Hi, we need a continuous passive motion machine for the knee. It lies on the bed and slowly bends and straightens one leg after surgery, for hours at a time. The buyer is a rental firm. Its units travel between wards and living rooms, one person carries them, they get knocked about, and they're wiped with disinfectant between patients. The firm does its own repairs. Aim for the middle of the price range; we expect 1,000 a year.

It has to take either leg of an adult up to 135 kg, so a 22 kg leg, from 5 degrees past straight to 115 degrees bent. Knee to sole runs from 400 to 530 mm, and thighs differ by 100 mm. At its fastest, a full bend should take no more than 90 seconds. The foot needs a rest that tilts and turns the toes 25 degrees either way; the ball of the foot pushes on it with 100 N. The patient must be able to stop it even if the electronics hang, the leg mustn't drop in a power cut, and fingers mustn't get caught. Therapists also plug in a muscle stimulator, on a 3.5 mm plug. Keep it under 1,100 mm long, 400 mm wide and 16 kg. It runs on 100 to 240 V through a standard C13 cord and has to pass IEC 60601-1. The firm's bed lift holds the base at the foot end with M6 screws from either side, into threads 208 mm apart and 19 mm above the mattress.

The maker is a sheet-metal and tube shop that welds by hand in jigs and sends plating out. There's money for a few small moulds, but not for a metre-long one.

**Design reasoning**

## What the leg asks of the machine

The worst lift is the start from straight, when the cradle lies almost flat. Three loads set the sizes:

- a 22 kg leg (216 N) strapped to the calf tubes
- a drive that stalls against a blocked cradle
- 100 N on the ball of the foot, 160 mm from the ankle axis

Only the knee needs power. Leg length, ankle and foot turn are set by hand.

## One motor in the base

| Choice | Taken | Alternative, and why it loses |
|---|---|---|
| Where to drive | Carriage in the base pushes the calf frame | Motor at the knee: its weight rides on the moving cradle, beside the other leg |
| Transmission | Trapezoidal screw | Belt: the leg drives it backwards, so it needs a brake |
| Thigh support | Tubes hung from the knee and steered by links | Tubes fixed to the hip bow: they point at a pivot 14 mm above the bed, well under the patient's hip |
| Base cover | Vacuum-formed skin | Injection moulding: a metre-long tool |
| Knee stop | Dowel in a groove, shut inside the hinge | Outside tabs: a finger trap |

A U-shaped bow turns at the hip end. Two slides telescope on it and are pinned under the calf tubes. With the bow set to 340 mm and the leg straight, the line of the thigh tubes passes about 100 mm above the bed over the hip axle, much nearer the patient's own hip.

## Force at the screw

At the longest thigh setting, the calf frame momentarily turns about a point 162 mm above the yoke pin and 264 mm from the leg's weight. The leg needs 216 × 264 / 162 = 352 N. The cradle's own 4 kg or so adds about 60 N. With friction in pivots and pads I estimate 500 to 570 N.

The gearmotor is rated at 0.9 N m and turns at 200 rpm unloaded. At 33 % screw efficiency that is 2π × 0.9 × 0.33 / 0.003 = 620 N, so I rate the drive at 600 N. The current limit lets it reach 820 N. A 3200 angular contact bearing, with 4.3 kN static capacity, takes the thrust both ways; the 608 at the hip end floats.

The Tr 14 × 3 thread has a lead angle of 4.4 degrees and holds as long as friction stays above about 0.075.

The push enters 56 mm above the screw, which tips the carriage with 600 × 0.056 = 34 N m. Acetal pads 90 mm long, running inside the rail, take that, so the nut carries little but axial load.

## Hip reaction

The axle turns in a split acetal block. Acetal creeps, so screw clamping can't be trusted to hold the thrust. Two 8 mm steel posts welded into the tongue stand in both halves. At 820 N each takes 410 N, 9 mm above its root: 3,700 N mm / 49 mm³ = 75 MPa, under S235's yield of 235 MPa; the plug welds' fatigue has to be worked out.

## Settings that stay put

- **Thigh.** A stall with the leg almost straight puts about 430 N along each slide. Friction alone, at 0.15 on two faces, would need 1.4 kN from a hand knob. Pointed studs therefore seat in dimples every 5 mm, over more than 120 mm.
- **Calf.** Each tibia tube takes about 50 N, so plain studs hold by friction at 50 / (2 × 0.15) = 170 N of clamping. Knee to sole runs from 375 to 555 mm.
- **Ankle.** 100 N × 160 mm is 16 N m, or 8 N m a side. On a 21 mm clamp radius, with rubber at 0.6, that needs about 635 N of clamping, or 0.8 N m at each knob.

## Knee hinges

Each hinge is two investment-cast knuckles lapped on a 10 mm pin. The lap halves the 13 mm neck, so a web on a 12 mm radius blends the disc into it. The 5 mm dowel stops the hinge at -7 and 121 degrees, just outside the working range. If the drive runs onto that stop, each thigh link takes an estimated 640 N, hence S355 for the links. At their 27 mm step, 640 × 27 / 40 mm³ = 432 MPa still exceeds the 355 MPa yield unless both ends share the bending; that must be worked out, or the links thickened.

A potentiometer on the left hinge reads the angle through a rubber coupling, which spares it the hinge's play.

## Fingers and the slot

The yoke's blade comes up through a slot 611 mm long. Two rubber lips close it but for a 4 mm gap. Under them, the flanges of two aluminium bearers stand 7.8 mm apart: the 6 mm blade passes, an adult's finger doesn't. IEC 60601-1 asks for under 8 mm, so the flanges' bending tolerance must be worked out. The bearers also prop the deck and carry the bar for the bed lift.

## Materials and processes at 1,000 a year

| Pieces | Material | Process, and what it asks |
|---|---|---|
| Shell | ABS V0, 3 mm | Vacuum formed; walls drafted 4.5 degrees or more, holes drilled in a jig |
| Pan; bearers | Galvanised steel; 5052 | Laser and brake |
| Rail | 6063-T6 | Extruded, sawn, tapped |
| Bearing blocks, motor housing | 6061-T6 | Milled; one set-up lines up motor and screw |
| Saddle; blade | S235; S355 | Laser cut, saddle bent, welded together |
| Cradle tubes and bosses | S235, chromed | Sawn or turned; sliding bores reamed after welding |
| Bow; yoke | S355, chromed | Bent bar; bent flat-oval tube |
| Knuckles | Cast steel, chromed | Investment cast, pivots reamed |
| Pivot sleeves | Phosphor bronze | Turned |
| Stirrup; sole plate | 5052; 6061-T6 | Laser cut, stirrup bent, anodised |
| Hand control case, sensor cap | ABS | Small injection moulds |

Gearmotor, screw with nut, bearings, medical power supply, inlet, potentiometer, display, knobs and cords are bought.

## Stopping and wiring

The stop key clears a latch, which drops the relay that feeds the motor bridge. The relay stays out until start is pressed, whatever the controller does; a watchdog clears the same latch. A shunt in the motor lead lets the controller reverse on load. The hand control also has a lockout switch and the stimulator socket.

The knee cable is a coil, 144 mm closed and about 420 mm at full bend. Leads to the shell have service loops.

## Assembly and repair

1. Weld, ream and plate the frames.
2. Build rail, carriage, screw and motor as one drive, and screw it to the pan.
3. Fit hip tongue, supply and board, and plug in the leads.
4. Lower the shell over the blade and push in seven rivets.
5. Join the frames, the bow and the foot rest into the cradle, lay the bow in the hip block, bolt the yoke to the blade, wire the knee sensor and close its cap.

For repair, the cradle comes off once the yoke bolt and two hip screws are out and the knee cable is unsoldered at the sensor and its tie cut. The rivets and the knob at the tail then free the shell.

## Check against the brief

| Target | Verdict |
|---|---|
| 1,100 mm long | Met as carried, with the cradle straight: 990 mm; fully bent at the shortest thigh setting, the knee reaches about 240 mm past the hip end |
| 400 mm wide | Met: 330 mm; about 360 mm where the slack coil bows out |
| 16 kg | To be weighed; estimate 13 to 14 kg |
| One person carries it | No handle in the model yet; it must get one |
| Hours of use, knocks | Motor heat, nut wear and drops to be tested |
| Own repairs | Possible, but the soldered knee cable must get a plug at the sensor |
| -5 to 115 degrees | Met at the hinge for every thigh setting; missed at a long leg's own knee |
| 22 kg leg | To be tested; 600 N against an estimated 500 to 570 N, and more with a taller blade; past 600 N the gearmotor must grow |
| Bend in 90 s | Met unloaded: at most 540 mm at 10 mm/s is 54 s; loaded, to be tested |
| Leg lengths, either leg | Met for knee to sole and for either leg; missed for a long thigh |
| Toes 25 degrees each way | Met: 30; the rest tilts 40 down and over 30 up |
| 100 N on the foot | To be tested for slip |
| Stop; power cut | Latch and screw friction to be tested |
| No trapped fingers | Missed at the heel, the yoke, the slides and the knee hinges; the open links beside the thigh are to be tested |
| Wiping down | Hard parts to be tested with disinfectant; straps and sole tape are replaced |
| Stimulator, cord, bed lift | Met: 3.5 mm socket; C14 inlet; M6 threads 208 mm apart, 19 mm up |
| IEC 60601-1 | Missed as long as fingers can be trapped; the rest is to be tested |
| Middle price | Not costed; due before release |

I can't accept three weak spots. The linkage is shorter than a long thigh, so at 90 degrees the hinge sits an estimated 20 to 40 mm too near the hip, and the displayed angle is the cradle's. It must grow until that leg's own knee reaches 115 degrees; whether the base then stays under 1,100 mm has to be worked out.

At the longest settings with the foot pointed, the stirrup's heel passes 5 mm over the deck; the yoke clears it by about 8 mm. Load reversal won't sense a hand there, and instructions won't keep hands off the deck. A taller blade must lift the cradle until a hand fits freely under both, even with the longer linkage, which dips the heel further. Its height, the extra push and tipping at the carriage, and how much nearer the hip the carriage must run to reach 115 degrees have to be worked out. At the longest thigh setting the slides also come down to about 20 mm above the deck, where IEC 60601-1 asks for over 25; the hip axle must rise.

And as the leg straightens, the gap between each knee hinge and its slide closes to under 5 mm. A folding cover, too stiff for a finger to press into that gap, must enclose hinge, links and slide on each side. How it folds through the whole swing, leaves the thigh knobs within reach and keeps the machine under 400 mm wide has to be worked out.

The model that follows still has the short linkage, the low blade and bare hinges. I'm holding its release for all three.

design.py (build123d, millimetres) builds the pieces and their assembly, and ends with product, the parts list, where each made piece names the folder of its shop programs. Its other words: bodies: what moves as one, the first standing still; joins: how the copies of a body hold; joints: a tree, each at 0 in the pose drawn; after: joints that move first; holds_by: the pair that keeps a setting, or hand, or load; stops: copies that meet at the end of a range; loops: pins that close a linkage; couples: gears, screws, belts and cables; springs: their two ends; cables: drawn only; order: each copy with the way it comes from, and how far; show: about six seconds of the product at work; comes_out: pulls right out; bends: pressed aside as the other moves; in_place: wound, tied or threaded where it sits; carries: the load of its use; yearly: how many are made in a year; spec: the ratings, loads, sizes and flows of such a product; drives: what moves each axis; tools: tool points with their payload; unit: two parts of one bought reducer or screw. Part 1 of 4:

FILE: design.py
"""Knee continuous passive motion machine. X runs from hip to foot, +Y is the patient's left."""
import functools
from math import acos, asin, atan2, cos, degrees, hypot, radians, sin, sqrt, tan

from build123d import *


SIDES = (-1, 1)  # right, left
LOW = (Align.CENTER, Align.CENTER, Align.MIN)
HIGH = (Align.CENTER, Align.CENTER, Align.MAX)

# ---- shell
RIM_Z = 5.5
SHELL_WALL = 3
NOSE_X, WING_X, TAIL_X, TAIL_Y = 17, 905, 970, 114
FLANK = [(160, 19), (81.5, 59), (2000, 6.6), (5600, 5.4)]  # radius and angle of each arc from the nose back
SIDE_DRAFT, END_DRAFT, TAIL_DRAFT = 4.5, 11, 7.5
CORNER_R, NOTCH_R, SHOULDER_R, BLEND_RS = 11, 5, 9, (100, 120, 40)  # the blends: nose, foot of the ramp, hump
DECK_Z, CROWN_R = 66, 565
CREST = [(5, 27), (165, DECK_Z), (712, DECK_Z), (828, 111), (985, 94)]  # the centre line of the top
SCOOP_X, SCOOP_Z, SCOOP_Y, SCOOP_FLARE, SCOOP_SLOPE, SCOOP_DRAFT = 797, 66.6, 26, 12, 52, 22
SLOT_X0, SLOT_X1, SLOT_W, SLOT_R = 177, 788, 24, 4
LIP_T, LIP_W, LIP_GAP, LIP_LAP = 2, 24, 4.2, 5  # the lips stand a little apart, for the blade
RIVET_Z, RIVET_D, RIVET_CLEAR = 16, 4, 5
RIVETS = [(x, s) for x in (211, 486, 788) for s in SIDES] + [(165, 1)]
GROMMET_X, GROMMET_Y, GROMMET_HOLE, GROMMET_FLANGE = 188, 101, 13, 17  # the hole passes the knee cable's plug, 11.3 across its corners
SEAM_W, SEAM_DEPTH = 1, 1  # the seam from the grommet down to the rim is scored, and the skirt stays whole
DOME_D, DOME_H, DOME_WALL, DOME_Z = 44, 15, 2, 88
DOME_SCREW_Y, DOME_SCREW_Z, DOME_WELL = 17, 3.5, 6.4
DOME_OUTLET_D, DOME_FLANGE, DOME_CABLE_HOLE = 12, 18, 16  # the cord guard's flange bears inside the dome, and the cable's plug passes the shell
PANEL_X, PANEL_FRONT, PANEL_REAR, PANEL_Y, BEZEL_W = 872, 33, 70, 68, 12
PANEL_T, BEZEL_T = 0.5, 1.5
LAMP_AT, LAMP_HOLE = (10, 10), 5  # the power light, on the panel
INLET_Y, INLET_UP, INLET_CUT, INLET_FLANGE = -133, 34.5, (27.5, 47.5), (31, 51.5)  # IEC 60320 C14 with switch and fuses
MOUNT_X, MOUNT_Y, MOUNT_W, MOUNT_H, MOUNT_HALF, MOUNT_SCREW_Y = 946, 2, 15, 25, 104, 70  # bar for the trolley or bed lift
MOUNT_HOLE, PLUG_HOLE, INLET_NOTCH = 13, 16, (33, 67)

# ---- chassis
PAN_Z, PAN_T, PAN_R, PAN_GAP, TAB_W, TAB_H, RELIEF = 5, 1.5, 1.5, 0.8, 22, 18, 2
BRACKET_W, BRACKET_H, BRACKET_T, BRACKET_R, BRACKET_FOOT = 38, 64, 2, 3, 42  # takes the push of the mains plug
BRACKET_SCREWS = [(s * 12, -34) for s in SIDES]
FLOOR_Z = PAN_Z + PAN_T
FEET = [(x, s * y) for x, y in ((130, 56), (450, 50), (765, 46), (880, 140)) for s in SIDES]
HIP_PAD_Y = 18
VENTS = [(x, s * 134) for x in range(640, 721, 10) for s in SIDES]
VENT_SIZE = (28, 3)
RAIL_X0, RAIL_X1, RAIL_W, RAIL_H, RAIL_BASE, RAIL_WALL, LEDGE_W, LEDGE_H = 113, 772, 80, 36, 3, 4, 12, 9
PORT_Y = (RAIL_W - LEDGE_W) / 2
PORTS = [(s * PORT_Y, z) for z in (LEDGE_H / 2, RAIL_H - LEDGE_H / 2) for s in SIDES]
PORT_DEPTH = 14
TONGUE_SCREWS, RAIL_SCREWS = (140, 180), (360, 550, 740)
SCREW_UP = 20  # the lead screw's axis over the pan
SCREW_Z = FLOOR_Z + SCREW_UP
BLOCK_T, BEARING_D, BEARING_W, BLOCK_BORE = 12, 22, 7, 16  # the 608 bearing at the hip end floats
THRUST_BORE, THRUST_D, THRUST_W = 10, 30, 14  # a 3200 angular contact bearing takes the screw's thrust both ways
THRUST_T, THRUST_SEAT, THRUST_RELIEF = 15, 10, (24, 1)  # the bearing stands out of its block and centres the motor housing
THRUST_X = RAIL_X1 + THRUST_T - THRUST_SEAT + THRUST_W  # the bearing's outer face
HOUSING_W, HOUSING_H, HOUSING_BORE, HOUSING_WALL, HOUSING_SCREWS, HOUSING_WELL = 50, 40, 26, 4, (40, 26), 6.5
HOUSING_GAP = 0.2  # to the block, so that the housing clamps the bearing's outer ring
MOTOR_X = 833
HOUSING_L = MOTOR_X - RAIL_X1 - THRUST_T - HOUSING_GAP
MOTOR_D, MOTOR_GEAR, MOTOR_CAN, MOTOR_BOSS, MOTOR_PCD, MOTOR_SHAFT = 36, 33, 57, 22, 28, 20
SCREW_D, LEAD = 14, 3  # Tr 14 x 3: 4.4 degrees, so that it locks itself when greased
FLOAT_X = RAIL_X0 - BLOCK_T - 1
COUPLING_X, COUPLING_D, COUPLING_HUB, COUPLING_BORE, SHAFT_FLAT = 799, 20, 10, 8, 3
BUFFER_D, BUFFER_T = 32, 5
# A bearer on each side of the rail props the deck, guards the slot from end to end, and runs on to carry the mount bar
BEARER_X0, BEARER_X1 = SLOT_X0 - LIP_LAP, SLOT_X1 + LIP_LAP
BEARER_Z0, BEARER_TOP, BEARER_T, BEARER_R, BEARER_END, BEARER_END_TOP = 8, 60.2, 2, 3, 27, 32
GUARD_GAP = 7.8  # between their flanges, which lie just under the lips: the blade passes, a finger doesn't
BEARER_FLANGE = (RAIL_W - GUARD_GAP) / 2 + BEARER_T
BEARER_SCREWS, BAR_SCREWS = (210, 390, 570, 750), (51, 61)
SUPPLY_AT, SUPPLY_SIZE, SUPPLY_HOLES = (775, -92), (99, 82, 30), (74, 62)
EARTH_STUDS = [(868, -72), (868, -54)]  # the inlet's earth has the first to itself; the second is for the supply's case
BOARD_AT, BOARD_SIZE, BOARD_HOLES, BOARD_T, STANDOFF_H = (790, 90), (92, 64), (84, 56), 1.6, 8
PLUGS = {"supply": (38, 0, 2), "motor": (38, 14, 2), "hand control": (-2, -25, 8), "knee": (-38, 8, 3), "lamp": (38, -14, 2)}  # JST XH sockets on the board: x, y, ways
CLIPS = [(x, 90) for x in (400, 520, 640)]

# ---- carriage
SADDLE_T, SADDLE_R, SADDLE_FRONT, SADDLE_REAR, SADDLE_Y, SADDLE_TOP = 5, 5, -45, 41, 26, 22  # heights from the screw's axis
SADDLE_NECK_Y, SADDLE_END_Y, SADDLE_END_RISE, SADDLE_END_DROP, SADDLE_SIDE_DROP = 15, 21, 5, 15, 10
NUT_D, NUT_L, NUT_FLANGE, NUT_SCREW_Y, NUT_SINK = 20, 30, 6, 14.5, 3  # its screws are sunk, so that the flange alone meets the buffer
NUT_HOLE, SCREW_HOLE = 21, 16  # the nut finds its place on the screw before it is tightened
PAD_L, PAD_W, PAD_H, PAD_PITCH, PAD_SINK = 90, 9.6, 17.7, 48, 2
PAD_X, PAD_Z = (SADDLE_FRONT + SADDLE_REAR) / 2, RAIL_H / 2 - SCREW_UP
BLADE_T, BLADE_EYE = 6, 7  # the eye clears the yoke's tube by 1
BLADE_BACK, BLADE_SLOPE = 27, 50  # from the pin
BLADE_THROAT, THROAT_R, BLADE_FOOT = (11, -12), 10, 32  # the neck deepens into a wide throat, to take the cradle's roll

# ---- hip
HIP = (-7, 14)
HIP_BLOCK_X0, HIP_BLOCK_X1, HIP_BLOCK_W, HIP_HALF_H = -13, 19, 86, 9  # from the axle
HIP_SCREW_X, HIP_SCREW_Y, HIP_SCREW_D, HIP_SCREW_HEAD, HIP_SCREW_SINK = 11, 33, 5, 11.2, 0.5
# Two steel posts, welded into the tongue, take the drive's reaction from both halves; the screws seat in their ends and only hold the upper half down
POST_D, POST_TOP, POST_COLLAR, POST_SPIGOT, POST_THREAD = 8, 6.5, (10, 0.8), 3, 10
TONGUE_T, TONGUE_END = 4, 195
BOW_D, AXLE_HALF, AXLE_JOURNAL = 12, 74, 10
JOURNAL_D, JOURNAL_HALF = AXLE_JOURNAL - 0.1, HIP_BLOCK_W / 2 + 0.3
BOW_OFFSET, BOW_LEAN, BOW_ROOT_Y, BOW_BEND_R, BOW_START = 31, 24, 46, 18, 5
DIMPLE_D, DIMPLE_PITCH, DRILL_POINT = 4, 5, 118  # the femur knobs' points seat in these

# ---- cradle; places are from the knee axis, along and above the calf tubes
FEMUR, BOW_ANGLE, CALF_ANGLE = 340, 13.4, 12.6
CRADLE_Y, SLIDE_Y = 125, 107
TUBE_D, SLIDE_D, TIBIA_D = 18, 16, 14
TUBE_WALL, SLIDE_BORE, CALF_BORE = 2, BOW_D + 0.4, TIBIA_D + 0.4
HUB_D, HUB_HALF, HUB_GAP, CALF_HUB_T, HUB_RECESS = 32, 13, 0.5, 6.7, (20, 6)
STEM_NECK, STEM_COLLAR, STEM_END = 13, 23, 27
NECK_BLEND_R = 12  # a web blends each knuckle's disc into its neck, which the lap halves
# The knee's stop is shut inside the hinge: a dowel in the calf knuckle, captive under the knee pin's head, runs in a groove of the thigh knuckle
STOP_R, STOP_D, STOP_L, GROOVE_W, GROOVE_DEPTH = 12, 5, 12, 5.4, 4.8
STOP_ANGLE, STOP_SWING = 57, 64  # the middle of the knee's swing, and each way from it: -7 to 121 degrees
SPIGOT_END = 36  # the knuckles plug into their tubes
CALF_END, THIGH_END = 287, 155
LUG_AT, LUG_W, FLAT_T = (52, -24), 17, 4
THIGH_PIN, LINK_L, LINK_W, LINK_KINK, LINK_R = 134, 68.5, 15, 15, 6  # the links take the knee stop's load; their S355 needs the wider bend
SLIDE_PIN, SLIDE_KNOB, SLIDE_L, SLIDE_TOP = 128, 190, 210, 10  # from the lug's pin
SLIDE_STOP = 8  # from the slide's end to the bow's leg, when the slide's mouth meets the leg's bend
SIGHT_X, SIGHT_D = 48, 4  # a hole across each slide, from the lug's pin
BOSS_D, BOSS_SHORT, BOSS_LONG, BOSS_SPIGOT, SPIGOT_L = 12, 8, 16, 9, 1.5
SLEEVE_D, SLEEVE_PLAY, SLEEVE_FLANGE = 9, 0.4, (13, 1)
FEMUR_MIN, FEMUR_TRAVEL = 245, 130
TIBIA_KNOB, SENSOR_BOSS = 256, 42
YOKE_ROOT, YOKE_ANGLE, YOKE_L, YOKE_R, YOKE_START = 235, 40, 212, 56, 1.5
YOKE_W, YOKE_H, YOKE_WALL, YOKE_CORNER, YOKE_COPE_D = 12, 22, 2, 5.5, 20
YOKE_BOSS_D, YOKE_BOSS_L = 16, 20.5
YOKE_BORE = 12
STRAPS, STRAP_W, STRAP_T, STRAP_SAG = (84, 150), 38, 1.5, 9
LOOP_D, LOOP_L, LOOP_H, LOOP_R = 3, 46, 9, 3  # a wire loop on each calf tube keeps the second strap in its place
CAP_Y, CAP_R, CAP_H, CAP_WALL, CAP_DRAFT = 135, 28, 27, 2, 4
CAP_TAIL, CAP_TAIL_R, CAP_STEP, CAP_EDGE_R, CAP_CABLE_X = 46, 11, (25, 33.5), 4, 27
CAP_SCREW, CAP_WELL = (-15, 7), 8
SENSOR_PLATE_T, TIE_Z, TIE_PITCH = 3, 2, 7  # carries the potentiometer and its cable's tie under the cap
SENSOR_Y = CRADLE_Y + TUBE_D / 2 + BOSS_SHORT
PIN_SOCKET, PIN_SOCKET_L, POT_SHAFT_D, POT_FLAT = 8, 4, 4, 1
KNOB_D, KNOB_H, KNOB_STUD = 35, 14, 16

# ---- foot; X is square to the sole, Z runs to the toes
ANKLE, ANKLE_MIN, TIBIA_TRAVEL, TIBIA_PAST = 348, 310, 180, 10
PLANTAR, PLANTAR_MAX, FOLDED = 39, 40, 88  # the stirrup goes on past 30 dorsal to fold
DISC_D, DISC_T, FRICTION_T, CLAMP_R, CLAMP_ANGLE, CLAMP_SLEEVE = 60, 4, 1, 21, 40, (13, 30)
DISC_BORE, HUB_COLLAR, HUB_PIN_L, ANKLE_THREAD = 12, 16, 13, 8.5
STIRRUP_T, STIRRUP_R, CHEEK_Y, CHEEK_R, BACK_X, BACK_Y, BACK_Z0, BACK_Z1, FACET_DROP = 3, 4, 107, 31.5, 71, 86, -10, 56, 6
CLINCH = (8.7, 11, 4)  # self-clinching nut M6: shank, body, height
HEEL_PIN, HEEL_CLAMP, FOOT_TURN, HEEL_END, HEEL_Y = 16, 56, 30, -30, 62  # the heel passes 5 over the deck at the longest settings
SOLE_T, SOLE_W, SOLE_HEEL, SOLE_TOE, TAPE_T, TAPE_W, TAPE_L = 3, 100, -28, 210, 1.5, 94, 194
SOLE_GAP, HEEL_PIVOT = 1.5, (8.7, 8)  # nylon washers; the sole turns on a self-clinching standoff M6
SOLE_X = BACK_X - SOLE_GAP - SOLE_T
DISC_Y = CHEEK_Y + STIRRUP_T + FRICTION_T

# ---- hand control; its display is toward -X
HAND_AT = (318, 243)
HAND_OUTLINE = [(-89, 48, 14), (-26, 52, 10), (-14, 39, 10), (89, 36, 12)]  # x, half width, corner radius
HAND_WALL, HAND_DRAFT, HAND_FRONT_H, HAND_BACK_H = 2.5, 2, 18, 13
GASKET_T, GASKET_GAP = 2, 1.2
GRIP_X, GRIP_L, GRIP_DEPTH, GRIP_R = 24, 68, 5, 60  # the hollow for the fingers, across the back
HAND_POST = 7  # how far the back's posts reach into the front
HAND_SCREWS = [(x, s * y) for x, y in ((-80, 26), (-27, 39), (79, 24)) for s in SIDES]
LCD_X, LCD_HOLES, LCD_FRONT, LCD_VIEW = -54, (31, 75), 7.6, (17, 65)  # 1602 module
LENS_SIZE, LENS_T, OVERLAY_T = (22, 70), 1, 0.5
KEYS = [(x, s * 20, 9, 14) for x in (-8, 24, 40, 56) for s in SIDES] + [(6, 0, 14, 22), (32, 0, 10, 18)]  # x, y, size; the last two: stop, start
KEY_PROUD, START_PROUD = 1.2, -0.2  # over the overlay; the start key is sunk, so that a touch can't work it
LOCK_X, LOCK_NOTCH = -62, (14, 6.5)  # the lockout switch, in the right side of the back
JACK_Z, JACK_HOLE = 5, 6.2  # 3.5 mm socket for a muscle stimulator, in the end of the front
KEY_BOARD_X, KEY_BOARD_SIZE, KEY_BOARD_Z = 22, (100, 62), 9  # its top face, over the front case's rim
KEY_BOARD_SCREWS = [(x, s * 24) for x in (-22, 68) for s in SIDES]
KEY_PLUG, LCD_PLUG, LOCK_PLUG, JACK_PLUG = (67.5, 0), (-22, 0), (4, 24), (4, -24)  # under the key board
KEY_BOARD_PROPS = [(x, s * 12) for x in (14, 46) for s in SIDES]
MAT_X, MAT_SIZE, MAT_WEB, MAT_SQUEEZE, SWITCH_H = 24, (80, 60), 1.5, 0.8, 2.9
GUARD_NECK, ROOT_R = 9, 0.7


# ---- places that follow from the sizes
def frame(x, z, angle):
    return Pos(x, 0, z) * Rot(0, -angle, 0)


def point(place, x=0, y=0, z=0):
    return (place * Pos(x, y, z)).position


def outward(place, x, y, z, side):
    """On that side of the cradle, with the piece's Z pointing outward."""
    return place * Pos(x, side * y, z) * Rot(-90 * side, 0, 0)


def heading(a, b):
    return degrees(atan2(b.Z - a.Z, b.X - a.X))


def corner_angle(a, b, opposite):
    return degrees(acos((a**2 + b**2 - opposite**2) / (2 * a * b)))


def thigh_angle(slide):
    """The thigh tube's heading, where the link holds it with the slide in that place."""
    pin = point(slide, -SLIDE_PIN)
    return heading(KNEE_AXIS, pin) - corner_angle(THIGH_PIN, (pin - KNEE_AXIS).length, LINK_L)


BOW = frame(*HIP, BOW_ANGLE)
SLIDE = BOW * Pos(FEMUR, 0, BOW_OFFSET)
CALF = SLIDE * frame(0, 0, CALF_ANGLE - BOW_ANGLE) * Pos(-LUG_AT[0], 0, -LUG_AT[1])
YOKE = CALF * frame(YOKE_ROOT, 0, -YOKE_ANGLE)
YOKE_PIN_X = YOKE_L + (YOKE_W + YOKE_BOSS_D) / 2
YOKE_PIN = point(YOKE, YOKE_PIN_X)
CARRIAGE = Pos(YOKE_PIN.X, 0, SCREW_Z)
HIP_AXIS, KNEE_AXIS, LUG_PIN, LOWER_PIN = point(BOW), point(CALF), point(SLIDE), point(SLIDE, -SLIDE_PIN)
THIGH = frame(KNEE_AXIS.X, KNEE_AXIS.Z, thigh_angle(SLIDE))
KNEE_POSE = thigh_angle(SLIDE) % 360 - 180 - CALF_ANGLE
KNEE_STOP = STOP_ANGLE - STOP_SWING - KNEE_POSE
UPPER_PIN = point(THIGH, THIGH_PIN)
LINK = frame(LOWER_PIN.X, LOWER_PIN.Z, heading(LOWER_PIN, UPPER_PIN))
SLIDE_FACE, THIGH_FACE = SLIDE_Y + SLIDE_D / 2 + BOSS_SHORT, CRADLE_Y + TUBE_D / 2 + BOSS_LONG
TIBIA = CALF * Pos(ANKLE, 0, 0)
FOOT = TIBIA * Rot(0, PLANTAR, 0)
CLAMP_AT = (CLAMP_R * cos(radians(CLAMP_ANGLE)), CLAMP_R * sin(radians(CLAMP_ANGLE)))
ALONG_X, AGAINST_X, DOWN = Rot(0, 90, 0), Rot(0, -90, 0), Rot(180, 0, 0)
CROWN_AXIS = Axis((0, 0, DECK_Z - CROWN_R), (1, 0, 0))
TOP_SLOPE = degrees(atan2(CREST[3][1] - CREST[4][1], CREST[4][0] - CREST[3][0]))
PANEL = frame(PANEL_X, CREST[3][1] - (PANEL_X - CREST[3][0]) * tan(radians(TOP_SLOPE)), -TOP_SLOPE)
PANEL_R = (PANEL.position.Z - DECK_Z + CROWN_R) / cos(radians(TOP_SLOPE))
LAMP = PANEL * Pos(LAMP_AT[0], 0, -PANEL_R) * Rot(-degrees(asin(LAMP_AT[1] / PANEL_R)), 0, 0) * Pos(0, 0, PANEL_R)
DOME = frame(SCOOP_X + (DOME_Z - SCOOP_Z) / tan(radians(SCOOP_SLOPE)), DOME_Z, SCOOP_SLOPE)
DOME_R = (DOME_D**2 / 4 + DOME_H**2) / (2 * DOME_H)
DOME_OUTLET = Pos(0, 0, DOME_H - DOME_R) * Rot(0, SCOOP_SLOPE - 90, 0)  # level, toward the hip
DOME_SCREWS = [Pos(0, s * DOME_SCREW_Y, 0) for s in SIDES]
DOME_CABLE = DOME * Pos(1 - (DOME_R - DOME_H) / tan(radians(SCOOP_SLOPE)), 0, 0)
GROMMET = Pos(GROMMET_X, 0, DECK_Z - CROWN_R) * Rot(-degrees(asin(GROMMET_Y / CROWN_R)), 0, 0) * Pos(0, 0, CROWN_R)
SEAM_SINK = Vector(0, -1, -1).normalized() * SEAM_DEPTH  # square to the left shoulder
HAND = Pos(*HAND_AT, HAND_BACK_H)
HAND_FRONT = HAND * Pos(0, 0, GASKET_GAP)
BOARD = Pos(*BOARD_AT, PAN_Z + STANDOFF_H)


def flank(inset, side=-1):
    """The arcs of one side of the rim, from the nose back."""
    at, way, arcs = Vector(NOSE_X + inset, 0), Vector(0, side), []
    for radius, angle in FLANK:
        arcs.append(JernArc(at, way, radius - inset, -side * angle, mode=Mode.PRIVATE))
        at, way = arcs[-1] @ 1, arcs[-1] % 1
    return arcs


def skirt(x, side):
    """On the inside of the rim at x, level with the pan's underside: Y points outward."""
    arc = next(a for a in flank(SHELL_WALL, side) if (a @ 1).X > x).edge()
    at = arc.find_intersection_points(Axis((x, 0, 0), (0, 1, 0)))[0]
    return Plane((at.X, at.Y, PAN_Z), x_dir=arc.tangent_at(at) * side, z_dir=(0, 0, 1)).location


TABS = [skirt(x, s) for x, s in RIVETS]
BRACKET = Pos(WING_X - SHELL_WALL - PAN_GAP - 0.3, INLET_Y, FLOOR_Z) * Rot(0, 0, -90)


def on_tab(place, lean, up):
    """On the outer face of a tab: Z points outward, Y up the tab."""
    return place * Rot(lean, 0, 0) * Pos(0, 0, up) * Rot(90, 180, 0)


RIVET_PLACES = [on_tab(place, SIDE_DRAFT, RIVET_Z - PAN_Z) for place in TABS]
INLET = on_tab(BRACKET, END_DRAFT, INLET_UP)
MOUNT_Z = FLOOR_Z + MOUNT_H / 2
MOUNT_FACE = MOUNT_X - MOUNT_W / 2
BEARER_SCREW_Z = RAIL_H - LEDGE_H / 2  # in the rail's upper ledge
MOUNT_SCREWS = [(MOUNT_X, MOUNT_Y + s * MOUNT_SCREW_Y) for s in SIDES]
MOUNT_PLUG = on_tab(Location((MOUNT_X, -TAIL_Y, RIM_Z), (0, 0, 180)), TAIL_DRAFT, MOUNT_Z - RIM_Z)


# ---- sketches that several pieces use
def hull(*circles):
    """The outline stretched round circles (x, y, r), given anticlockwise."""
    ends = []
    for (x0, y0, r0), (x1, y1, r1) in zip(circles, circles[1:] + circles[:1]):
        turn = atan2(y1 - y0, x1 - x0) - radians(90) + asin((r0 - r1) / hypot(x1 - x0, y1 - y0))
        ends.append([Vector(x + r * cos(turn), y + r * sin(turn)) for x, y, r in ((x0, y0, r0), (x1, y1, r1))])
    edges = []
    for (a, b), (c, _) in zip(ends, ends[1:] + ends[:1]):
        edges += [Edge.make_line(a, b), Edge.make_tangent_arc(b, b - a, c)]
    return Face(Wire(edges))


def bent_strip(path, thickness, radius):
    """The section of a bent sheet: path is one face, the metal lies to its left."""
    path = [Vector(p) for p in path]
    ways = [(b - a).normalized() for a, b in zip(path, path[1:])]
    lefts = [Vector(-w.Y, w.X) for w in ways]
    other = [p + (a + b) * (thickness / (1 + a.dot(b))) for p, a, b in zip(path, lefts[:1] + lefts, lefts + lefts[-1:])]
    face = Face(Wire.make_polygon(path + other[::-1]))
    for k in range(1, len(path) - 1):
        inner, outer = (other[k], path[k]) if ways[k - 1].cross(ways[k]).Z > 0 else (path[k], other[k])
        for corner, r in ((inner, radius), (outer, radius + thickness)):
            face = face.fillet_2d(r, [face.vertices().sort_by_distance(corner)[0]])
    return face


def turned(*profile):
    """A solid of revolution about Z from (radius, z) corners."""
    with BuildPart(mode=Mode.PRIVATE) as part:
        with BuildSketch(Plane.XZ) as section:
            Polygon(*profile, align=None)
        revolve(section.sketch, Axis.Z)
    return part.part


def ring(bore, outside, height):
    return turned((bore / 2, 0), (outside / 2, 0), (outside / 2, height), (bore / 2, height))


def tube(diameter, x0, x1, holes=(), reamed=0):
    """A sawn tube along X; holes (x, turn from +Z) in one wall take the bosses."""
    with BuildPart() as part:
        with BuildSketch(Plane.YZ.offset(x0)) as section:
            Circle(diameter / 2)
            Circle(reamed / 2 or diameter / 2 - TUBE_WALL, mode=Mode.SUBTRACT)
        extrude(section.sketch, x1 - x0)
        for x, turn in holes:
            with Locations(Location((x, 0, 0), (turn, 0, 0))):
                Cylinder(BOSS_SPIGOT / 2, diameter, align=LOW, mode=Mode.SUBTRACT)
    return part.part


def shoulder(part, bottom):
    """The edges where the walls that rise from the bottom meet the top."""
    return [e for f in part.faces() if f.bounding_box().min.Z < bottom + 1 for e in f.edges() if e.bounding_box().min.Z > bottom + 1]


# ---- shell and what sits on it
def scoop_section(z, wall):
    rise = z - SCOOP_Z
    x = SCOOP_X + rise / tan(radians(SCOOP_SLOPE)) + wall / sin(radians(SCOOP_SLOPE))
    y = SCOOP_Y + rise * tan(radians(SCOOP_DRAFT)) + wall / cos(radians(SCOOP_DRAFT))
    corners = [(u, y + (SCOOP_X - u) * tan(radians(SCOOP_FLARE))) for u in (SCOOP_X - 120, x)]
    return Face(Wire.make_polygon([(u, -v, z) for u, v in corners] + [(u, v, z) for u, v in corners[::-1]]))


@functools.cache
def shell_body(wall, bottom):
    """The moulded shape, wall inside the skin, down to bottom."""
    with BuildPart() as top:
        with BuildSketch(Plane.XZ) as crest:
            Polygon((CREST[0][0], DECK_Z - CROWN_R), (CREST[-1][0], DECK_Z - CROWN_R), *[(x, z - wall) for x, z in CREST[::-1]], align=None)
            for (x, _), radius in zip(CREST[1:], BLEND_RS):
                fillet(crest.vertices().filter_by_position(Axis.X, x - 1, x + 1), radius)
        revolve(crest.sketch.rotate(CROWN_AXIS, -30), CROWN_AXIS, 60)
    with BuildPart() as scoop:
        loft([scoop_section(z, wall) for z in (SCOOP_Z - wall, 125)], ruled=True)
        fillet([e for e in scoop.edges() if e.center().X > SCOOP_X and e.bounding_box().size.Z > 1], 8 + wall)
        fillet([e for e in scoop.edges().group_by(Axis.Z)[0] if e.center().X > SCOOP_X - 119], 3 + wall)
    corner = Box(200, 200, 300, align=(Align.MIN, Align.MIN, Align.CENTER))
    notch = (Pos(WING_X - wall, 0, RIM_Z) * Rot(0, -END_DRAFT, 0) * corner) & (Pos(WING_X - 100, TAIL_Y - wall, RIM_Z) * Rot(TAIL_DRAFT, 0, 0) * corner)
    inset = wall - (RIM_Z - bottom) * tan(radians(SIDE_DRAFT))
    with BuildPart() as body:
        with BuildSketch(Plane.XY.offset(bottom)) as plan:
            with BuildLine():
                arcs = flank(inset)
                add(arcs)
                Polyline(arcs[-1] @ 1, (TAIL_X + 30, (arcs[-1] @ 1).Y), (TAIL_X + 30, 0), arcs[0] @ 0)
            make_face()
            mirror(about=Plane.XZ)
        extrude(plan.sketch, 120, taper=SIDE_DRAFT)
        split(bisect_by=Plane((TAIL_X - wall, 0, RIM_Z), z_dir=(cos(radians(END_DRAFT)), 0, sin(radians(END_DRAFT)))), keep=Keep.BOTTOM)
        add([notch, notch.mirror(Plane.XZ)], mode=Mode.SUBTRACT)
        upright = lambda: [e for e in body.edges() if e.bounding_box().size.Z > 100 and e.center().X > WING_X - 25]
        fillet([e for e in upright() if e.center().X < WING_X and abs(e.center().Y) < TAIL_Y], NOTCH_R + wall)
        fillet([e for e in upright() if e.center().X > TAIL_X - 25 or abs(e.center().Y) > TAIL_Y + 30], CORNER_R - wall)
        add(top.part, mode=Mode.INTERSECT)
        fillet(shoulder(body.part, bottom), SHOULDER_R - wall)
        add(scoop.part, mode=Mode.SUBTRACT)
        hollow = [e for f in body.faces() if SCOOP_X - 100 < f.center().X < CREST[3][0] + 10 and scoop.part.distance_to(f.position_at(0.5, 0.5)) < 1e-3 and f.bounding_box().size.Y < 130 for e in f.edges()]
        fillet([e for e in hollow if hollow.count(e) == 1], 5 - wall)
    return body.part


def make_shell():
    outer, room = shell_body(0, RIM_Z), shell_body(SHELL_WALL, RIM_Z - 3)
    with BuildPart() as seam:
        with Locations((GROMMET_X, GROMMET_Y + GROMMET_FLANGE / 2, 0)):
            Box(SEAM_W, 40, DECK_Z, align=(Align.CENTER, Align.MIN, Align.MIN))
        add(Pos(SEAM_SINK) * outer, mode=Mode.SUBTRACT)
    with BuildPart() as shell:
        add(outer)
        add(room, mode=Mode.SUBTRACT)
        with BuildSketch(Plane.XY.offset(DECK_Z - 10)):
            with Locations(((SLOT_X0 + SLOT_X1) / 2, 0)):
                RectangleRounded(SLOT_X1 - SLOT_X0, SLOT_W, SLOT_R)
        extrude(amount=15, mode=Mode.SUBTRACT)
        with Locations(*RIVET_PLACES):
            Cylinder(RIVET_CLEAR / 2, 12, mode=Mode.SUBTRACT)
        with Locations(GROMMET):
            Cylinder(GROMMET_HOLE / 2, 12, mode=Mode.SUBTRACT)
        add(seam.part, mode=Mode.SUBTRACT)
        with Locations(*[DOME * place for place in DOME_SCREWS]):
            Cylinder(1.7, 10, mode=Mode.SUBTRACT)
        with Locations(LAMP):
            Cylinder(LAMP_HOLE / 2, 10, mode=Mode.SUBTRACT)
        with Locations(DOME_CABLE):
            Cylinder(DOME_CABLE_HOLE / 2, 10, mode=Mode.SUBTRACT)
        with Locations(outward(Pos(), MOUNT_X, TAIL_Y, MOUNT_Z, 1)):
            Cylinder(MOUNT_HOLE / 2, 20, mode=Mode.SUBTRACT)
        with Locations(MOUNT_PLUG):
            Cylinder(PLUG_HOLE / 2, 20, mode=Mode.SUBTRACT)
        with BuildSketch(Plane.YZ.offset(WING_X + 1)):  # open to the rim, so that the shell lifts off the inlet
            with Locations((INLET_Y, 0)):
                RectangleRounded(INLET_NOTCH[0], 2 * INLET_NOTCH[1], 3)
        extrude(amount=-20, mode=Mode.SUBTRACT)
    return shell.part


def make_slot_lip():
    with BuildPart() as lip:
        Box(SLOT_X1 - SLOT_X0 + 2 * LIP_LAP, LIP_W, LIP_T, align=HIGH)
    return lip.part


def panel_outline(inset):
    """An oval with a flatter edge toward the hip."""
    front, rear, half = PANEL_FRONT - inset, PANEL_REAR - inset, PANEL_Y - 1.3 * inset
    with BuildSketch() as outline:
        with BuildLine():
            ThreePointArc((-front / 2, half), (-front, 0), (-front / 2, -half))
            ThreePointArc((-front / 2, -half), (rear, 0), (-front / 2, half))
        make_face()
        fillet(outline.vertices(), 16 - inset)
    return outline.sketch


def crowned(outline, thickness):
    with BuildPart() as part:
        extrude(outline, 10, both=True)
        with BuildSketch(Plane.YZ) as crown:
            with Locations((0, -PANEL_R)):
                Circle(PANEL_R + thickness)
                Circle(PANEL_R, mode=Mode.SUBTRACT)
        extrude(crown.sketch, 100, both=True, mode=Mode.INTERSECT)
    return part.part


def panel_blank():
    return panel_outline(BEZEL_W + 0.2) - Pos(*LAMP_AT) * Circle(LAMP_HOLE / 2 + 0.25)


def make_panel():
    return crowned(panel_blank(), PANEL_T)


def make_panel_bezel():
    return crowned(panel_outline(0) - panel_outline(BEZEL_W), BEZEL_T)


def dome_body(wall):
    with BuildPart() as body:
        with Locations((0, 0, DOME_H - DOME_R)):
            Sphere(DOME_R - wall, rotation=(0, 0, 45))
        split(bisect_by=Plane.XY)
    return body.part


def make_cable_dome(drilled=True):
    outer, room, middle = dome_body(0), dome_body(DOME_WALL), dome_body(DOME_WALL / 2)
    well = DOME_WELL / 2
    cups = [place * Cone(well + 1.5, well + 1.8, DOME_H, align=LOW) & middle for place in DOME_SCREWS]
    with BuildPart() as dome:
        add(outer)
        add(room, mode=Mode.SUBTRACT)
        add(cups)
        with Locations(*[place * Pos(0, 0, DOME_SCREW_Z) for place in DOME_SCREWS]):
            Cone(well, well + 0.3, DOME_H, align=LOW, mode=Mode.SUBTRACT)
            Cylinder(1.7, DOME_SCREW_Z, align=HIGH, mode=Mode.SUBTRACT)
        if drilled:
            with Locations(DOME_OUTLET):
                Cylinder(DOME_OUTLET_D / 2, DOME_R + 1, align=LOW, mode=Mode.SUBTRACT)
    return dome.part


# ---- chassis
TAB_ROOT = (PAN_R + PAN_T) * tan(radians(90 + SIDE_DRAFT) / 2)  # how far inside its outer face a tab's bend begins


def upstand(foot, height, lean, thickness, radius):
    """The section of a sheet that is bent up to lean over its foot."""
    return Plane.YZ * bent_strip([(-foot, 0), (0, 0), (-height * sin(radians(lean)), height * cos(radians(lean)))], thickness, radius)


def pan_plate():
    """The flat of the pan, notched where its tabs rise."""
    inset = SHELL_WALL + PAN_GAP
    with BuildSketch() as plate:
        with BuildLine():
            arcs = flank(inset)
            add(arcs)
            Polyline(arcs[-1] @ 1, (WING_X - inset, (arcs[-1] @ 1).Y), (WING_X - inset, inset - TAIL_Y), (TAIL_X - inset, inset - TAIL_Y), (TAIL_X - inset, 0), arcs[0] @ 0)
        make_face()
        mirror(about=Plane.XZ)
        fillet([v for v in plate.vertices() if v.X > TAIL_X - 10 and abs(v.Y) > 1 or v.X > WING_X - 10 and abs(v.Y) > TAIL_Y], CORNER_R - inset + 1)
        fillet([v for v in plate.vertices() if WING_X - 10 < v.X < WING_X and abs(v.Y) < TAIL_Y], NOTCH_R + inset)
        with Locations(*[Pos(0, 0, -PAN_Z) * place * Pos(0, -TAB_ROOT, 0) for place in TABS]):
            with Locations((0, -1)):
                Rectangle(TAB_W + 2 * RELIEF, 10, align=(Align.CENTER, Align.MIN), mode=Mode.SUBTRACT)
            Rectangle(TAB_W, 8, align=(Align.CENTER, Align.MAX))
        with Locations(*[(x, s * PORT_Y) for x in TONGUE_SCREWS + RAIL_SCREWS for s in SIDES], *MOUNT_SCREWS, *[tuple(point(BRACKET, *p))[:2] for p in BRACKET_SCREWS]):
            Circle(2.25, mode=Mode.SUBTRACT)
        with Locations(SUPPLY_AT):
            with GridLocations(*SUPPLY_HOLES, 2, 2):
                Circle(1.7, mode=Mode.SUBTRACT)
        with Locations(BOARD_AT):
            with GridLocations(*BOARD_HOLES, 2, 2):
                Circle(2.1, mode=Mode.SUBTRACT)
        with Locations(*EARTH_STUDS):
            Circle(2, mode=Mode.SUBTRACT)
        with Locations(*VENTS):
            SlotOverall(*VENT_SIZE, rotation=90, mode=Mode.SUBTRACT)
    return plate.sketch


def make_pan():
    plate, tab = pan_plate(), upstand(TAB_ROOT + 2, TAB_H, SIDE_DRAFT, PAN_T, PAN_R)
    with BuildPart() as pan:
        extrude(Pos(0, 0, PAN_Z) * plate, PAN_T, dir=(0, 0, 1))
        for place in TABS:
            extrude(place * tab, TAB_W / 2, both=True)
        with Locations(*RIVET_PLACES):
            Cylinder(RIVET_D / 2, 4, mode=Mode.SUBTRACT)
    return pan.part


def make_inlet_bracket():
    section = upstand(BRACKET_FOOT, BRACKET_H, END_DRAFT, BRACKET_T, BRACKET_R)
    with BuildPart() as bracket:
        extrude(section, BRACKET_W / 2, both=True)
        with Locations(on_tab(Pos(), END_DRAFT, INLET_UP)):
            Box(*INLET_CUT, 3 * BRACKET_T, mode=Mode.SUBTRACT)
        with Locations(*BRACKET_SCREWS):
            Cylinder(2.25, BRACKET_T, align=LOW, mode=Mode.SUBTRACT)
    return bracket.part


def make_hip_tongue():
    with BuildPart() as tongue:
        with BuildSketch():
            RectangleRounded(TONGUE_END - HIP[0] - HIP_BLOCK_X0, HIP_BLOCK_W, 4, align=(Align.MIN, Align.CENTER))
        extrude(amount=TONGUE_T)
        with Locations(*[(HIP_SCREW_X - HIP_BLOCK_X0, s * HIP_SCREW_Y, TONGUE_T) for s in SIDES]):
            Hole(POST_D / 2)
        with Locations(*[Location((x - HIP[0] - HIP_BLOCK_X0, s * PORT_Y, 0), (180, 0, 0)) for x in TONGUE_SCREWS for s in SIDES]):
            CounterSinkHole(2.25, 4.5, counter_sink_angle=90)
    return tongue.part


def make_hip_block_half():
    with BuildPart() as half:
        with BuildSketch():
            with Locations((HIP_BLOCK_X0, 0)):
                RectangleRounded(HIP_BLOCK_X1 - HIP_BLOCK_X0, HIP_BLOCK_W, 2, align=(Align.MIN, Align.CENTER))
        extrude(amount=HIP_HALF_H)
        Cylinder(AXLE_JOURNAL / 2, HIP_BLOCK_W, rotation=(90, 0, 0), mode=Mode.SUBTRACT)
        with Locations(*[(HIP_SCREW_X, s * HIP_SCREW_Y, HIP_HALF_H - HIP_SCREW_SINK) for s in SIDES]):
            CounterSinkHole(POST_D / 2, HIP_SCREW_HEAD / 2, counter_sink_angle=90)
    return half.part


POST_H = HIP_HALF_H + POST_TOP  # over the tongue
POST_MOUTH = HIP_SCREW_HEAD - 2 * (HIP_HALF_H - HIP_SCREW_SINK - POST_TOP)  # the screw's head, where it meets the post
POST_R = POST_D / 2 - 0.03
HIP_POST = [(0, -POST_SPIGOT), (POST_R - 0.5, -POST_SPIGOT), (POST_R, 0.5 - POST_SPIGOT), (POST_R, 0), (POST_COLLAR[0] / 2, 0), (POST_COLLAR[0] / 2, POST_COLLAR[1]), (POST_R, POST_COLLAR[1]), (POST_R, POST_H), (0, POST_H)]


def make_hip_post():
    blank = turned(*HIP_POST)
    with BuildPart() as post:
        add(blank)
        with Locations((0, 0, POST_H)):
            CounterSinkHole(HIP_SCREW_D / 2, POST_MOUTH / 2, POST_THREAD, counter_sink_angle=90)
    return post.part


def rail_section():
    with BuildSketch() as section:
        Rectangle(RAIL_W, RAIL_H, align=(Align.CENTER, Align.MIN))
        with Locations((0, RAIL_BASE)):
            Rectangle(RAIL_W - 2 * LEDGE_W, RAIL_H, align=(Align.CENTER, Align.MIN), mode=Mode.SUBTRACT)
        with Locations((0, RAIL_H / 2)):
            Rectangle(RAIL_W - 2 * RAIL_WALL, RAIL_H - 2 * LEDGE_H, mode=Mode.SUBTRACT)
    return section.sketch


def make_rail():
    section = rail_section()
    with BuildPart() as rail:
        extrude(Plane.YZ * section, RAIL_X1 - RAIL_X0, dir=(1, 0, 0))
        with Locations(*[Location((x, y, z), (0, 90, 0)) for x in (0, RAIL_X1 - RAIL_X0) for y, z in PORTS]):
            Cylinder(2, 2 * PORT_DEPTH, mode=Mode.SUBTRACT)
        with Locations(*[(x - RAIL_X0, s * PORT_Y, 0) for x in TONGUE_SCREWS + RAIL_SCREWS for s in SIDES]):
            Cylinder(2, LEDGE_H + 1, align=LOW, mode=Mode.SUBTRACT)
        with Locations(*[Location((x - RAIL_X0, 0, BEARER_SCREW_Z), (90, 0, 0)) for x in BEARER_SCREWS]):
            Cylinder(2, RAIL_W, mode=Mode.SUBTRACT)
    return rail.part


BEARER_ROOT = BEARER_R + BEARER_T  # how far under the top its bend begins
BEARER_TAIL = MOUNT_FACE - BEARER_R - BEARER_T  # where the end's bend begins


def bearer_web():
    """The flat between the two bends: along the machine, and up."""
    top = BEARER_TOP - BEARER_ROOT
    with BuildSketch() as web:
        Polygon((BEARER_X0, BEARER_Z0), (BEARER_TAIL, BEARER_Z0), (BEARER_TAIL, BEARER_END_TOP), (BEARER_TAIL - 15, BEARER_END_TOP), (BEARER_X1, top), (BEARER_X0, top), align=None)
        with Locations(*[(x, FLOOR_Z + BEARER_SCREW_Z) for x in BEARER_SCREWS]):
            Circle(2.25, mode=Mode.SUBTRACT)
    return web.sketch


def make_left_bearer():
    web, inner, outer = bearer_web(), RAIL_W / 2, RAIL_W / 2 + BEARER_T
    top = bent_strip([(outer, BEARER_TOP - BEARER_ROOT - 1), (outer, BEARER_TOP), (outer - BEARER_FLANGE, BEARER_TOP)], BEARER_T, BEARER_R)
    end = bent_strip([(BEARER_TAIL - 1, inner), (MOUNT_FACE, inner), (MOUNT_FACE, inner + BEARER_END)], BEARER_T, BEARER_R)
    with BuildPart() as bearer:
        extrude(Plane.XZ.offset(-inner) * web, BEARER_T, dir=(0, 1, 0))
        extrude(Plane.YZ.offset(BEARER_X0) * top, BEARER_X1 - BEARER_X0, dir=(1, 0, 0))
        extrude(Pos(0, 0, BEARER_Z0) * end, BEARER_END_TOP - BEARER_Z0, dir=(0, 0, 1))
        with Locations(*[Pos(MOUNT_FACE, y, MOUNT_Z) * AGAINST_X for y in BAR_SCREWS]):
            Cylinder(2.25, BEARER_T, align=LOW, mode=Mode.SUBTRACT)
    return bearer.part


def make_right_bearer():
    left = make_left_bearer()
    with BuildPart() as bearer:
        add(mirror(left, Plane.XZ, mode=Mode.PRIVATE))
    return bearer.part


def rail_end(bore, above=0):
    """An outline that fits the rail's end, about the screw's axis."""
    with BuildSketch() as outline:
        with Locations((0, (RAIL_H + above) / 2 - SCREW_UP + 0.25)):
            RectangleRounded(RAIL_W, RAIL_H + above - 0.5, 2)
        Circle(bore / 2, mode=Mode.SUBTRACT)
        with Locations(*[(y, z - SCREW_UP) for y, z in PORTS]):
            Circle(2.25, mode=Mode.SUBTRACT)
    return outline.sketch


def mouth(part, diameter):
    """The edge where a bore of that diameter opens in the top."""
    return part.edges().group_by(Axis.Z)[-1].filter_by(lambda e: e.geom_type == GeomType.CIRCLE and abs(e.radius - diameter / 2) < 0.01)


def make_bearing_block():
    outline = rail_end(BLOCK_BORE)
    with BuildPart() as block:
        extrude(outline, BLOCK_T)
        with Locations((0, 0, BLOCK_T)):
            Cylinder(BEARING_D / 2, BEARING_W, align=HIGH, mode=Mode.SUBTRACT)
        chamfer(mouth(block, BEARING_D), 0.4)
    return block.part


HOUSING_RISE = HOUSING_H / 2 - SCREW_UP + 0.5  # its middle over the screw's axis: it clears the pan


def thrust_outline():
    return rail_end(BLOCK_BORE, above=HOUSING_H + 0.5 - RAIL_H)


def make_thrust_block():
    outline = thrust_outline()
    with BuildPart() as block:
        extrude(outline, THRUST_T)
        with Locations((0, 0, THRUST_T)):
            Cylinder(THRUST_D / 2, THRUST_SEAT, align=HIGH, mode=Mode.SUBTRACT)
            Cylinder(THRUST_RELIEF[0] / 2, THRUST_SEAT + THRUST_RELIEF[1], align=HIGH, mode=Mode.SUBTRACT)  # clears the inner ring
        chamfer(mouth(block, THRUST_D), 0.4)
        with GridLocations(*HOUSING_SCREWS, 2, 2):
            Hole(2)
    return block.part


MOTOR_SCREWS = PolarLocations(MOTOR_PCD / 2, 4, 45).locations


def make_motor_housing():
    """The motor's face is on z = 0; the top sits on the thrust bearing's outer ring."""
    with BuildPart() as housing:
        with Locations((0, HOUSING_RISE, 0)):
            Box(HOUSING_W, HOUSING_H, HOUSING_L, align=LOW)
        Hole(MOTOR_BOSS / 2)
        with Locations((0, 0, HOUSING_WALL)):
            Cylinder(HOUSING_BORE / 2, HOUSING_L, align=LOW, mode=Mode.SUBTRACT)
        with Locations((0, 0, MOTOR_X - THRUST_X)):
            Cylinder(THRUST_D / 2, THRUST_W, align=LOW, mode=Mode.SUBTRACT)
        chamfer(mouth(housing, THRUST_D), 0.4)
        chamfer(housing.edges().group_by(Axis.Z)[0].filter_by(GeomType.CIRCLE), 0.4)
        with Locations(*[place * Pos(0, 0, HOUSING_WALL) for place in MOTOR_SCREWS]):
            Cylinder(HOUSING_WELL / 2, HOUSING_L, align=LOW, mode=Mode.SUBTRACT)
            Cylinder(1.7, HOUSING_WALL, align=HIGH, mode=Mode.SUBTRACT)
        with GridLocations(*HOUSING_SCREWS, 2, 2):
            Hole(2.25)
    return housing.part


def make_mount_bar():
    with BuildPart() as bar:
        Box(MOUNT_W, 2 * MOUNT_HALF, MOUNT_H)
        with Locations(*[Location((0, s * MOUNT_HALF, 0), (90, 0, 0)) for s in SIDES]):
            Cylinder(3, 2 * 18, mode=Mode.SUBTRACT)
        with Locations(*[(0, s * MOUNT_SCREW_Y, -MOUNT_H / 2) for s in SIDES]):
            Cylinder(2, PORT_DEPTH, align=LOW, mode=Mode.SUBTRACT)
        with Locations(*[Pos(0, s * y - MOUNT_Y, 0) * ALONG_X for s in SIDES for y in BAR_SCREWS]):
            Cylinder(2, MOUNT_W, mode=Mode.SUBTRACT)
    return bar.part


# ---- carriage; its origin is on the screw's axis, under the yoke's pin
def saddle_end(height):
    """An end flange about the screw's axis: it widens under its bend to take the nut's screws."""
    half = [(SADDLE_END_Y, -SADDLE_END_DROP), (SADDLE_END_Y, SADDLE_END_RISE), (SADDLE_NECK_Y, SADDLE_END_RISE + SADDLE_END_Y - SADDLE_NECK_Y), (SADDLE_NECK_Y, height)]
    return Face(Wire.make_polygon(half + [(-y, z) for y, z in half[::-1]]))


def make_carriage_saddle():
    bend = SADDLE_R + SADDLE_T
    ends = bent_strip([(SADDLE_REAR, -SADDLE_END_DROP), (SADDLE_REAR, SADDLE_TOP), (SADDLE_FRONT, SADDLE_TOP), (SADDLE_FRONT, -SADDLE_END_DROP)], SADDLE_T, SADDLE_R)
    sides = bent_strip([(SADDLE_Y, -SADDLE_SIDE_DROP), (SADDLE_Y, SADDLE_TOP), (-SADDLE_Y, SADDLE_TOP), (-SADDLE_Y, -SADDLE_SIDE_DROP)], SADDLE_T, SADDLE_R)
    with BuildPart() as saddle:
        extrude(Plane.XZ.offset(-SADDLE_END_Y) * ends, 2 * SADDLE_END_Y, dir=(0, -1, 0))
        extrude(Plane.YZ.offset(SADDLE_FRONT) * saddle_end(SADDLE_TOP), SADDLE_REAR - SADDLE_FRONT, dir=(1, 0, 0), mode=Mode.INTERSECT)
        extrude(Plane.YZ.offset(PAD_X) * sides, (SADDLE_REAR - SADDLE_FRONT) / 2 - bend - 1, both=True)
        with BuildSketch(Plane.YZ.offset(SADDLE_FRONT)):
            Circle(NUT_HOLE / 2)
            with GridLocations(2 * NUT_SCREW_Y, 0, 2, 1):
                Circle(2)
        extrude(amount=SADDLE_T, mode=Mode.SUBTRACT)
        with BuildSketch(Plane.YZ.offset(SADDLE_REAR)):
            Circle(SCREW_HOLE / 2)
        extrude(amount=-SADDLE_T, mode=Mode.SUBTRACT)
        with Locations(*[Location((PAD_X + k * PAD_PITCH / 2, 0, PAD_Z), (90, 0, 0)) for k in SIDES]):
            Cylinder(2, 2 * SADDLE_Y + 2, mode=Mode.SUBTRACT)
    return saddle.part

def make_blade():
    foot, heel, throat = SCREW_Z + SADDLE_TOP - YOKE_PIN.Z, BEARER_TOP - YOKE_PIN.Z, Vector(BLADE_THROAT)
    chin = throat.normalized().rotate(Axis.Z, -degrees(acos(BLADE_EYE / throat.length))) * BLADE_EYE
    tail = BLADE_BACK + (BLADE_EYE - heel) / tan(radians(BLADE_SLOPE))
    with BuildPart() as blade:
        with BuildSketch() as outline:
            Polygon((0, BLADE_EYE), (chin.X, chin.Y), BLADE_THROAT, (throat.X, foot + 7), (-BLADE_FOOT, foot + 4), (-BLADE_FOOT, foot), (BLADE_FOOT, foot), (tail, foot + 6), (tail, heel), (BLADE_BACK, BLADE_EYE), align=None)
            fillet(outline.vertices().sort_by_distance(throat)[0], THROAT_R)
            fillet([v for v in outline.vertices() if v.X > 1 and foot + 1 < v.Y <= heel + 0.1], 4)
            fillet([v for v in outline.vertices() if v.X > 1 and v.Y > 0], 25)
            Circle(BLADE_EYE)
            Circle(3.1, mode=Mode.SUBTRACT)
        extrude(amount=BLADE_T / 2, both=True)
    return blade.part


def make_slide_pad():
    with BuildPart() as pad:
        Box(PAD_L, PAD_H, PAD_W, align=LOW)
        with Locations(*[(k * PAD_PITCH / 2, 0, PAD_W - PAD_SINK) for k in SIDES]):
            CounterSinkHole(2.25, 4.5, counter_sink_angle=90)
    return pad.part


# ---- hip bow; X along its legs
def make_hip_axle():
    r = BOW_D / 2
    half = [(JOURNAL_D / 2, JOURNAL_HALF), (r, JOURNAL_HALF), (r, AXLE_HALF - 1), (r - 1, AXLE_HALF), (0, AXLE_HALF)]
    return turned(*half, *[(a, -z) for a, z in half[::-1]])


def bow_path(side):
    """Where a leg starts on the axle, turns, and ends."""
    root, corner = Vector(0, side * BOW_ROOT_Y, 0), Vector(BOW_LEAN, side * SLIDE_Y, BOW_OFFSET)
    return root + (corner - root).normalized() * BOW_START, corner, Vector(FEMUR_MIN + SLIDE_TOP - SLIDE_STOP, corner.Y, corner.Z)


POINT_SLOPE = tan(radians(DRILL_POINT / 2))
DIMPLE_DEPTH = DIMPLE_D / 2 / POINT_SLOPE


def dimples(side):
    """Under the femur knob, at each setting."""
    return [outward(Pos(), x - SLIDE_KNOB, SLIDE_Y + BOW_D / 2, BOW_OFFSET, side) for x in range(FEMUR_MIN, FEMUR_MIN + FEMUR_TRAVEL + 1, DIMPLE_PITCH)]


def bow_leg(side):
    start, corner, end = bow_path(side)
    dimple = turned((0, -DIMPLE_DEPTH), (DIMPLE_D / 2, 0), (DIMPLE_D / 2, 1), (0, 1))
    with BuildPart() as leg:
        with BuildLine() as path:
            FilletPolyline(start, corner, end, radius=BOW_BEND_R)
        with BuildSketch(Plane(start, z_dir=corner - start)) as section:
            Circle(BOW_D / 2)
        sweep(section.sketch, path.line)
        chamfer(leg.edges().sort_by(Axis.X)[-1], 0.5)
        Cylinder(BOW_D / 2, 2 * SLIDE_Y, rotation=(90, 0, 0), mode=Mode.SUBTRACT)  # coped to the axle
        with Locations(*dimples(side)):
            add(dimple, mode=Mode.SUBTRACT)
    return leg.part


def make_right_bow_leg():
    return bow_leg(-1)


def make_left_bow_leg():
    with BuildPart() as leg:
        add(mirror(make_right_bow_leg(), Plane.XZ, mode=Mode.PRIVATE))
    return leg.part


# ---- cradle
SLIDE_BOSSES = (0, SLIDE_PIN, SLIDE_KNOB)
SLIDE_HOLES = [(-x, 0) for x in SLIDE_BOSSES]
CALF_HOLES = {-1: [(TIBIA_KNOB, 0)], 1: [(TIBIA_KNOB, 0), (SENSOR_BOSS, -90)]}
TIBIA_HOLES = [(0, 0), (0, 180)]  # the ankle hub's pin goes through both walls


def make_femur_slide():
    blank = tube(SLIDE_D, -SLIDE_L, SLIDE_TOP, SLIDE_HOLES, SLIDE_BORE)
    with BuildPart() as slide:
        add(blank)
        with Locations((-SIGHT_X, 0, 0)):
            Cylinder(SIGHT_D / 2, SLIDE_D + 2, mode=Mode.SUBTRACT)
    return slide.part


def make_thigh_tube():
    return tube(TUBE_D, STEM_END, THIGH_END, [(THIGH_PIN, 0)])


def make_right_calf_tube():
    return tube(TUBE_D, STEM_END, CALF_END, CALF_HOLES[-1], CALF_BORE)


def make_left_calf_tube():
    return tube(TUBE_D, STEM_END, CALF_END, CALF_HOLES[1], CALF_BORE)


def make_tibia_tube():
    return tube(TIBIA_D, SPIGOT_END - ANKLE_MIN, TIBIA_PAST, TIBIA_HOLES)


def make_strap_loop():
    with BuildPart() as loop:
        with BuildLine(Plane.XZ) as path:
            FilletPolyline((-LOOP_L / 2, 0), (-LOOP_L / 2, LOOP_H), (LOOP_L / 2, LOOP_H), (LOOP_L / 2, 0), radius=LOOP_R)
        with BuildSketch() as section:
            with Locations((-LOOP_L / 2, 0)):
                Circle(LOOP_D / 2)
        sweep(section.sketch, path.line)
    return loop.part


def boss_profile(height):
    spigot, r = BOSS_SPIGOT / 2 - 0.05, BOSS_D / 2
    return [(3, -SPIGOT_L), (spigot - 0.3, -SPIGOT_L), (spigot, 0.3 - SPIGOT_L), (spigot, 0), (r, 0), (r, height - 0.4), (r - 0.4, height), (3, height)]


def make_short_boss():
    return turned(*boss_profile(BOSS_SHORT))


def make_long_boss():
    return turned(*boss_profile(BOSS_LONG))


def sleeve_profile(diameter, length, flange, thickness):
    r = diameter / 2 - 0.03
    return [(3.1, 0), (r - 0.3, 0), (r, 0.3), (r, length), (flange / 2, length), (flange / 2, length + thickness), (3.1, length + thickness)]


PIVOT_SLEEVE = sleeve_profile(SLEEVE_D, FLAT_T + SLEEVE_PLAY, *SLEEVE_FLANGE)
PIVOT_STACK = FLAT_T + SLEEVE_PLAY + SLEEVE_FLANGE[1]
YOKE_SLEEVE = sleeve_profile(YOKE_BORE, YOKE_BOSS_L + 0.7, 15, 1.5)
YOKE_STACK = BLADE_T / 2 + YOKE_SLEEVE[-1][1]
YOKE_BOSS = [(YOKE_BORE / 2, 0), (YOKE_BOSS_D / 2, 0), (YOKE_BOSS_D / 2, YOKE_BOSS_L - 0.4), (YOKE_BOSS_D / 2 - 0.4, YOKE_BOSS_L), (YOKE_BORE / 2, YOKE_BOSS_L)]


def make_pivot_sleeve():
    return turned(*PIVOT_SLEEVE)


def make_yoke_sleeve():
    return turned(*YOKE_SLEEVE)


def make_yoke_boss():
    return turned(*YOKE_BOSS)


def knuckle(z0, z1, tube_bore):
    """Half of a knee hinge: a disc from z0 to z1 on a stem that plugs into the tube."""
    spigot = tube_bore / 2 - 0.25
    stem = turned((0, 10), (STEM_NECK / 2, 10), (STEM_NECK / 2, HUB_D / 2 + 1), (TUBE_D / 2, STEM_COLLAR), (TUBE_D / 2, STEM_END), (spigot, STEM_END), (spigot, SPIGOT_END - 1), (spigot - 1, SPIGOT_END), (0, SPIGOT_END))
    run_out = turned((0, 0), (HUB_D, 0), (TUBE_D / 2, STEM_COLLAR), (0, STEM_COLLAR))
    with BuildPart() as part:
        with BuildSketch(Plane.XY.offset(z1)) as web:
            Circle(HUB_D / 2)
            Rectangle(STEM_END, STEM_NECK, align=(Align.MIN, Align.CENTER))
            fillet(web.vertices().group_by(Axis.X)[-2], NECK_BLEND_R)
        extrude(amount=-CALF_HUB_T)
        add(ALONG_X * run_out, mode=Mode.INTERSECT)
        add(ALONG_X * stem)
        with Locations((0, 0, z1)):
            Cylinder(HUB_D / 2 + 0.6, HUB_D, align=LOW, mode=Mode.SUBTRACT)
        with Locations((0, 0, z0)):
            Cylinder(HUB_D / 2 + 0.6, HUB_D, align=HIGH, mode=Mode.SUBTRACT)
            Cylinder(HUB_D / 2, z1 - z0, align=LOW)
    return part.part


STOP_HOLES = [Rot(0, 0, s * STOP_ANGLE) * Pos(STOP_R, 0, 0) for s in SIDES]  # one casting serves both sides: the dowel goes in the upper hole
GROOVE_ARC = STOP_SWING - degrees((GROOVE_W - STOP_D) / 2 / STOP_R)  # each way, to the centres of its ends


def make_calf_knuckle(bore=12):
    blank = knuckle(HUB_GAP, HUB_GAP + CALF_HUB_T, CALF_BORE)
    with BuildPart() as part:
        add(blank)
        if bore:
            with Locations(Location((0, 0, HUB_GAP), (180, 0, 0))):
                CounterSinkHole(bore / 2, bore / 2 + 1, counter_sink_angle=90)  # clears the bend of the bush's flange
            with Locations(*STOP_HOLES):
                Cylinder(STOP_D / 2, HUB_D, mode=Mode.SUBTRACT)
    return part.part


def make_thigh_knuckle(bore=8):
    blank = knuckle(-HUB_HALF, -HUB_GAP, TUBE_D - 2 * TUBE_WALL)
    with BuildPart() as part:
        add(blank)
        fillet(part.edges().sort_by(Axis.Z)[0], 2)
        with Locations((0, 0, -HUB_HALF)):
            Cylinder(HUB_RECESS[0] / 2, HUB_RECESS[1], align=LOW, mode=Mode.SUBTRACT)
        fillet(part.edges(Select.LAST).filter_by(GeomType.CIRCLE).sort_by(Axis.Z)[-1], 0.8)
        if bore:
            Hole(bore / 2)
            with BuildSketch(Plane.XY.offset(-HUB_GAP)):
                SlotArc(CenterArc((0, 0), STOP_R, 180 - GROOVE_ARC, 2 * GROOVE_ARC, mode=Mode.PRIVATE), GROOVE_W)
            extrude(amount=-GROOVE_DEPTH, mode=Mode.SUBTRACT)
    return part.part


# The knee pin's knurled seat is drawn into the thigh knuckle by its screw; its journal turns in a bush in the calf knuckle
PIN_END, PIN_HEAD, PIN_FLOOR = HUB_RECESS[1] - HUB_HALF + 0.6, HUB_GAP + CALF_HUB_T + 0.5, HUB_HALF - PIN_SOCKET_L
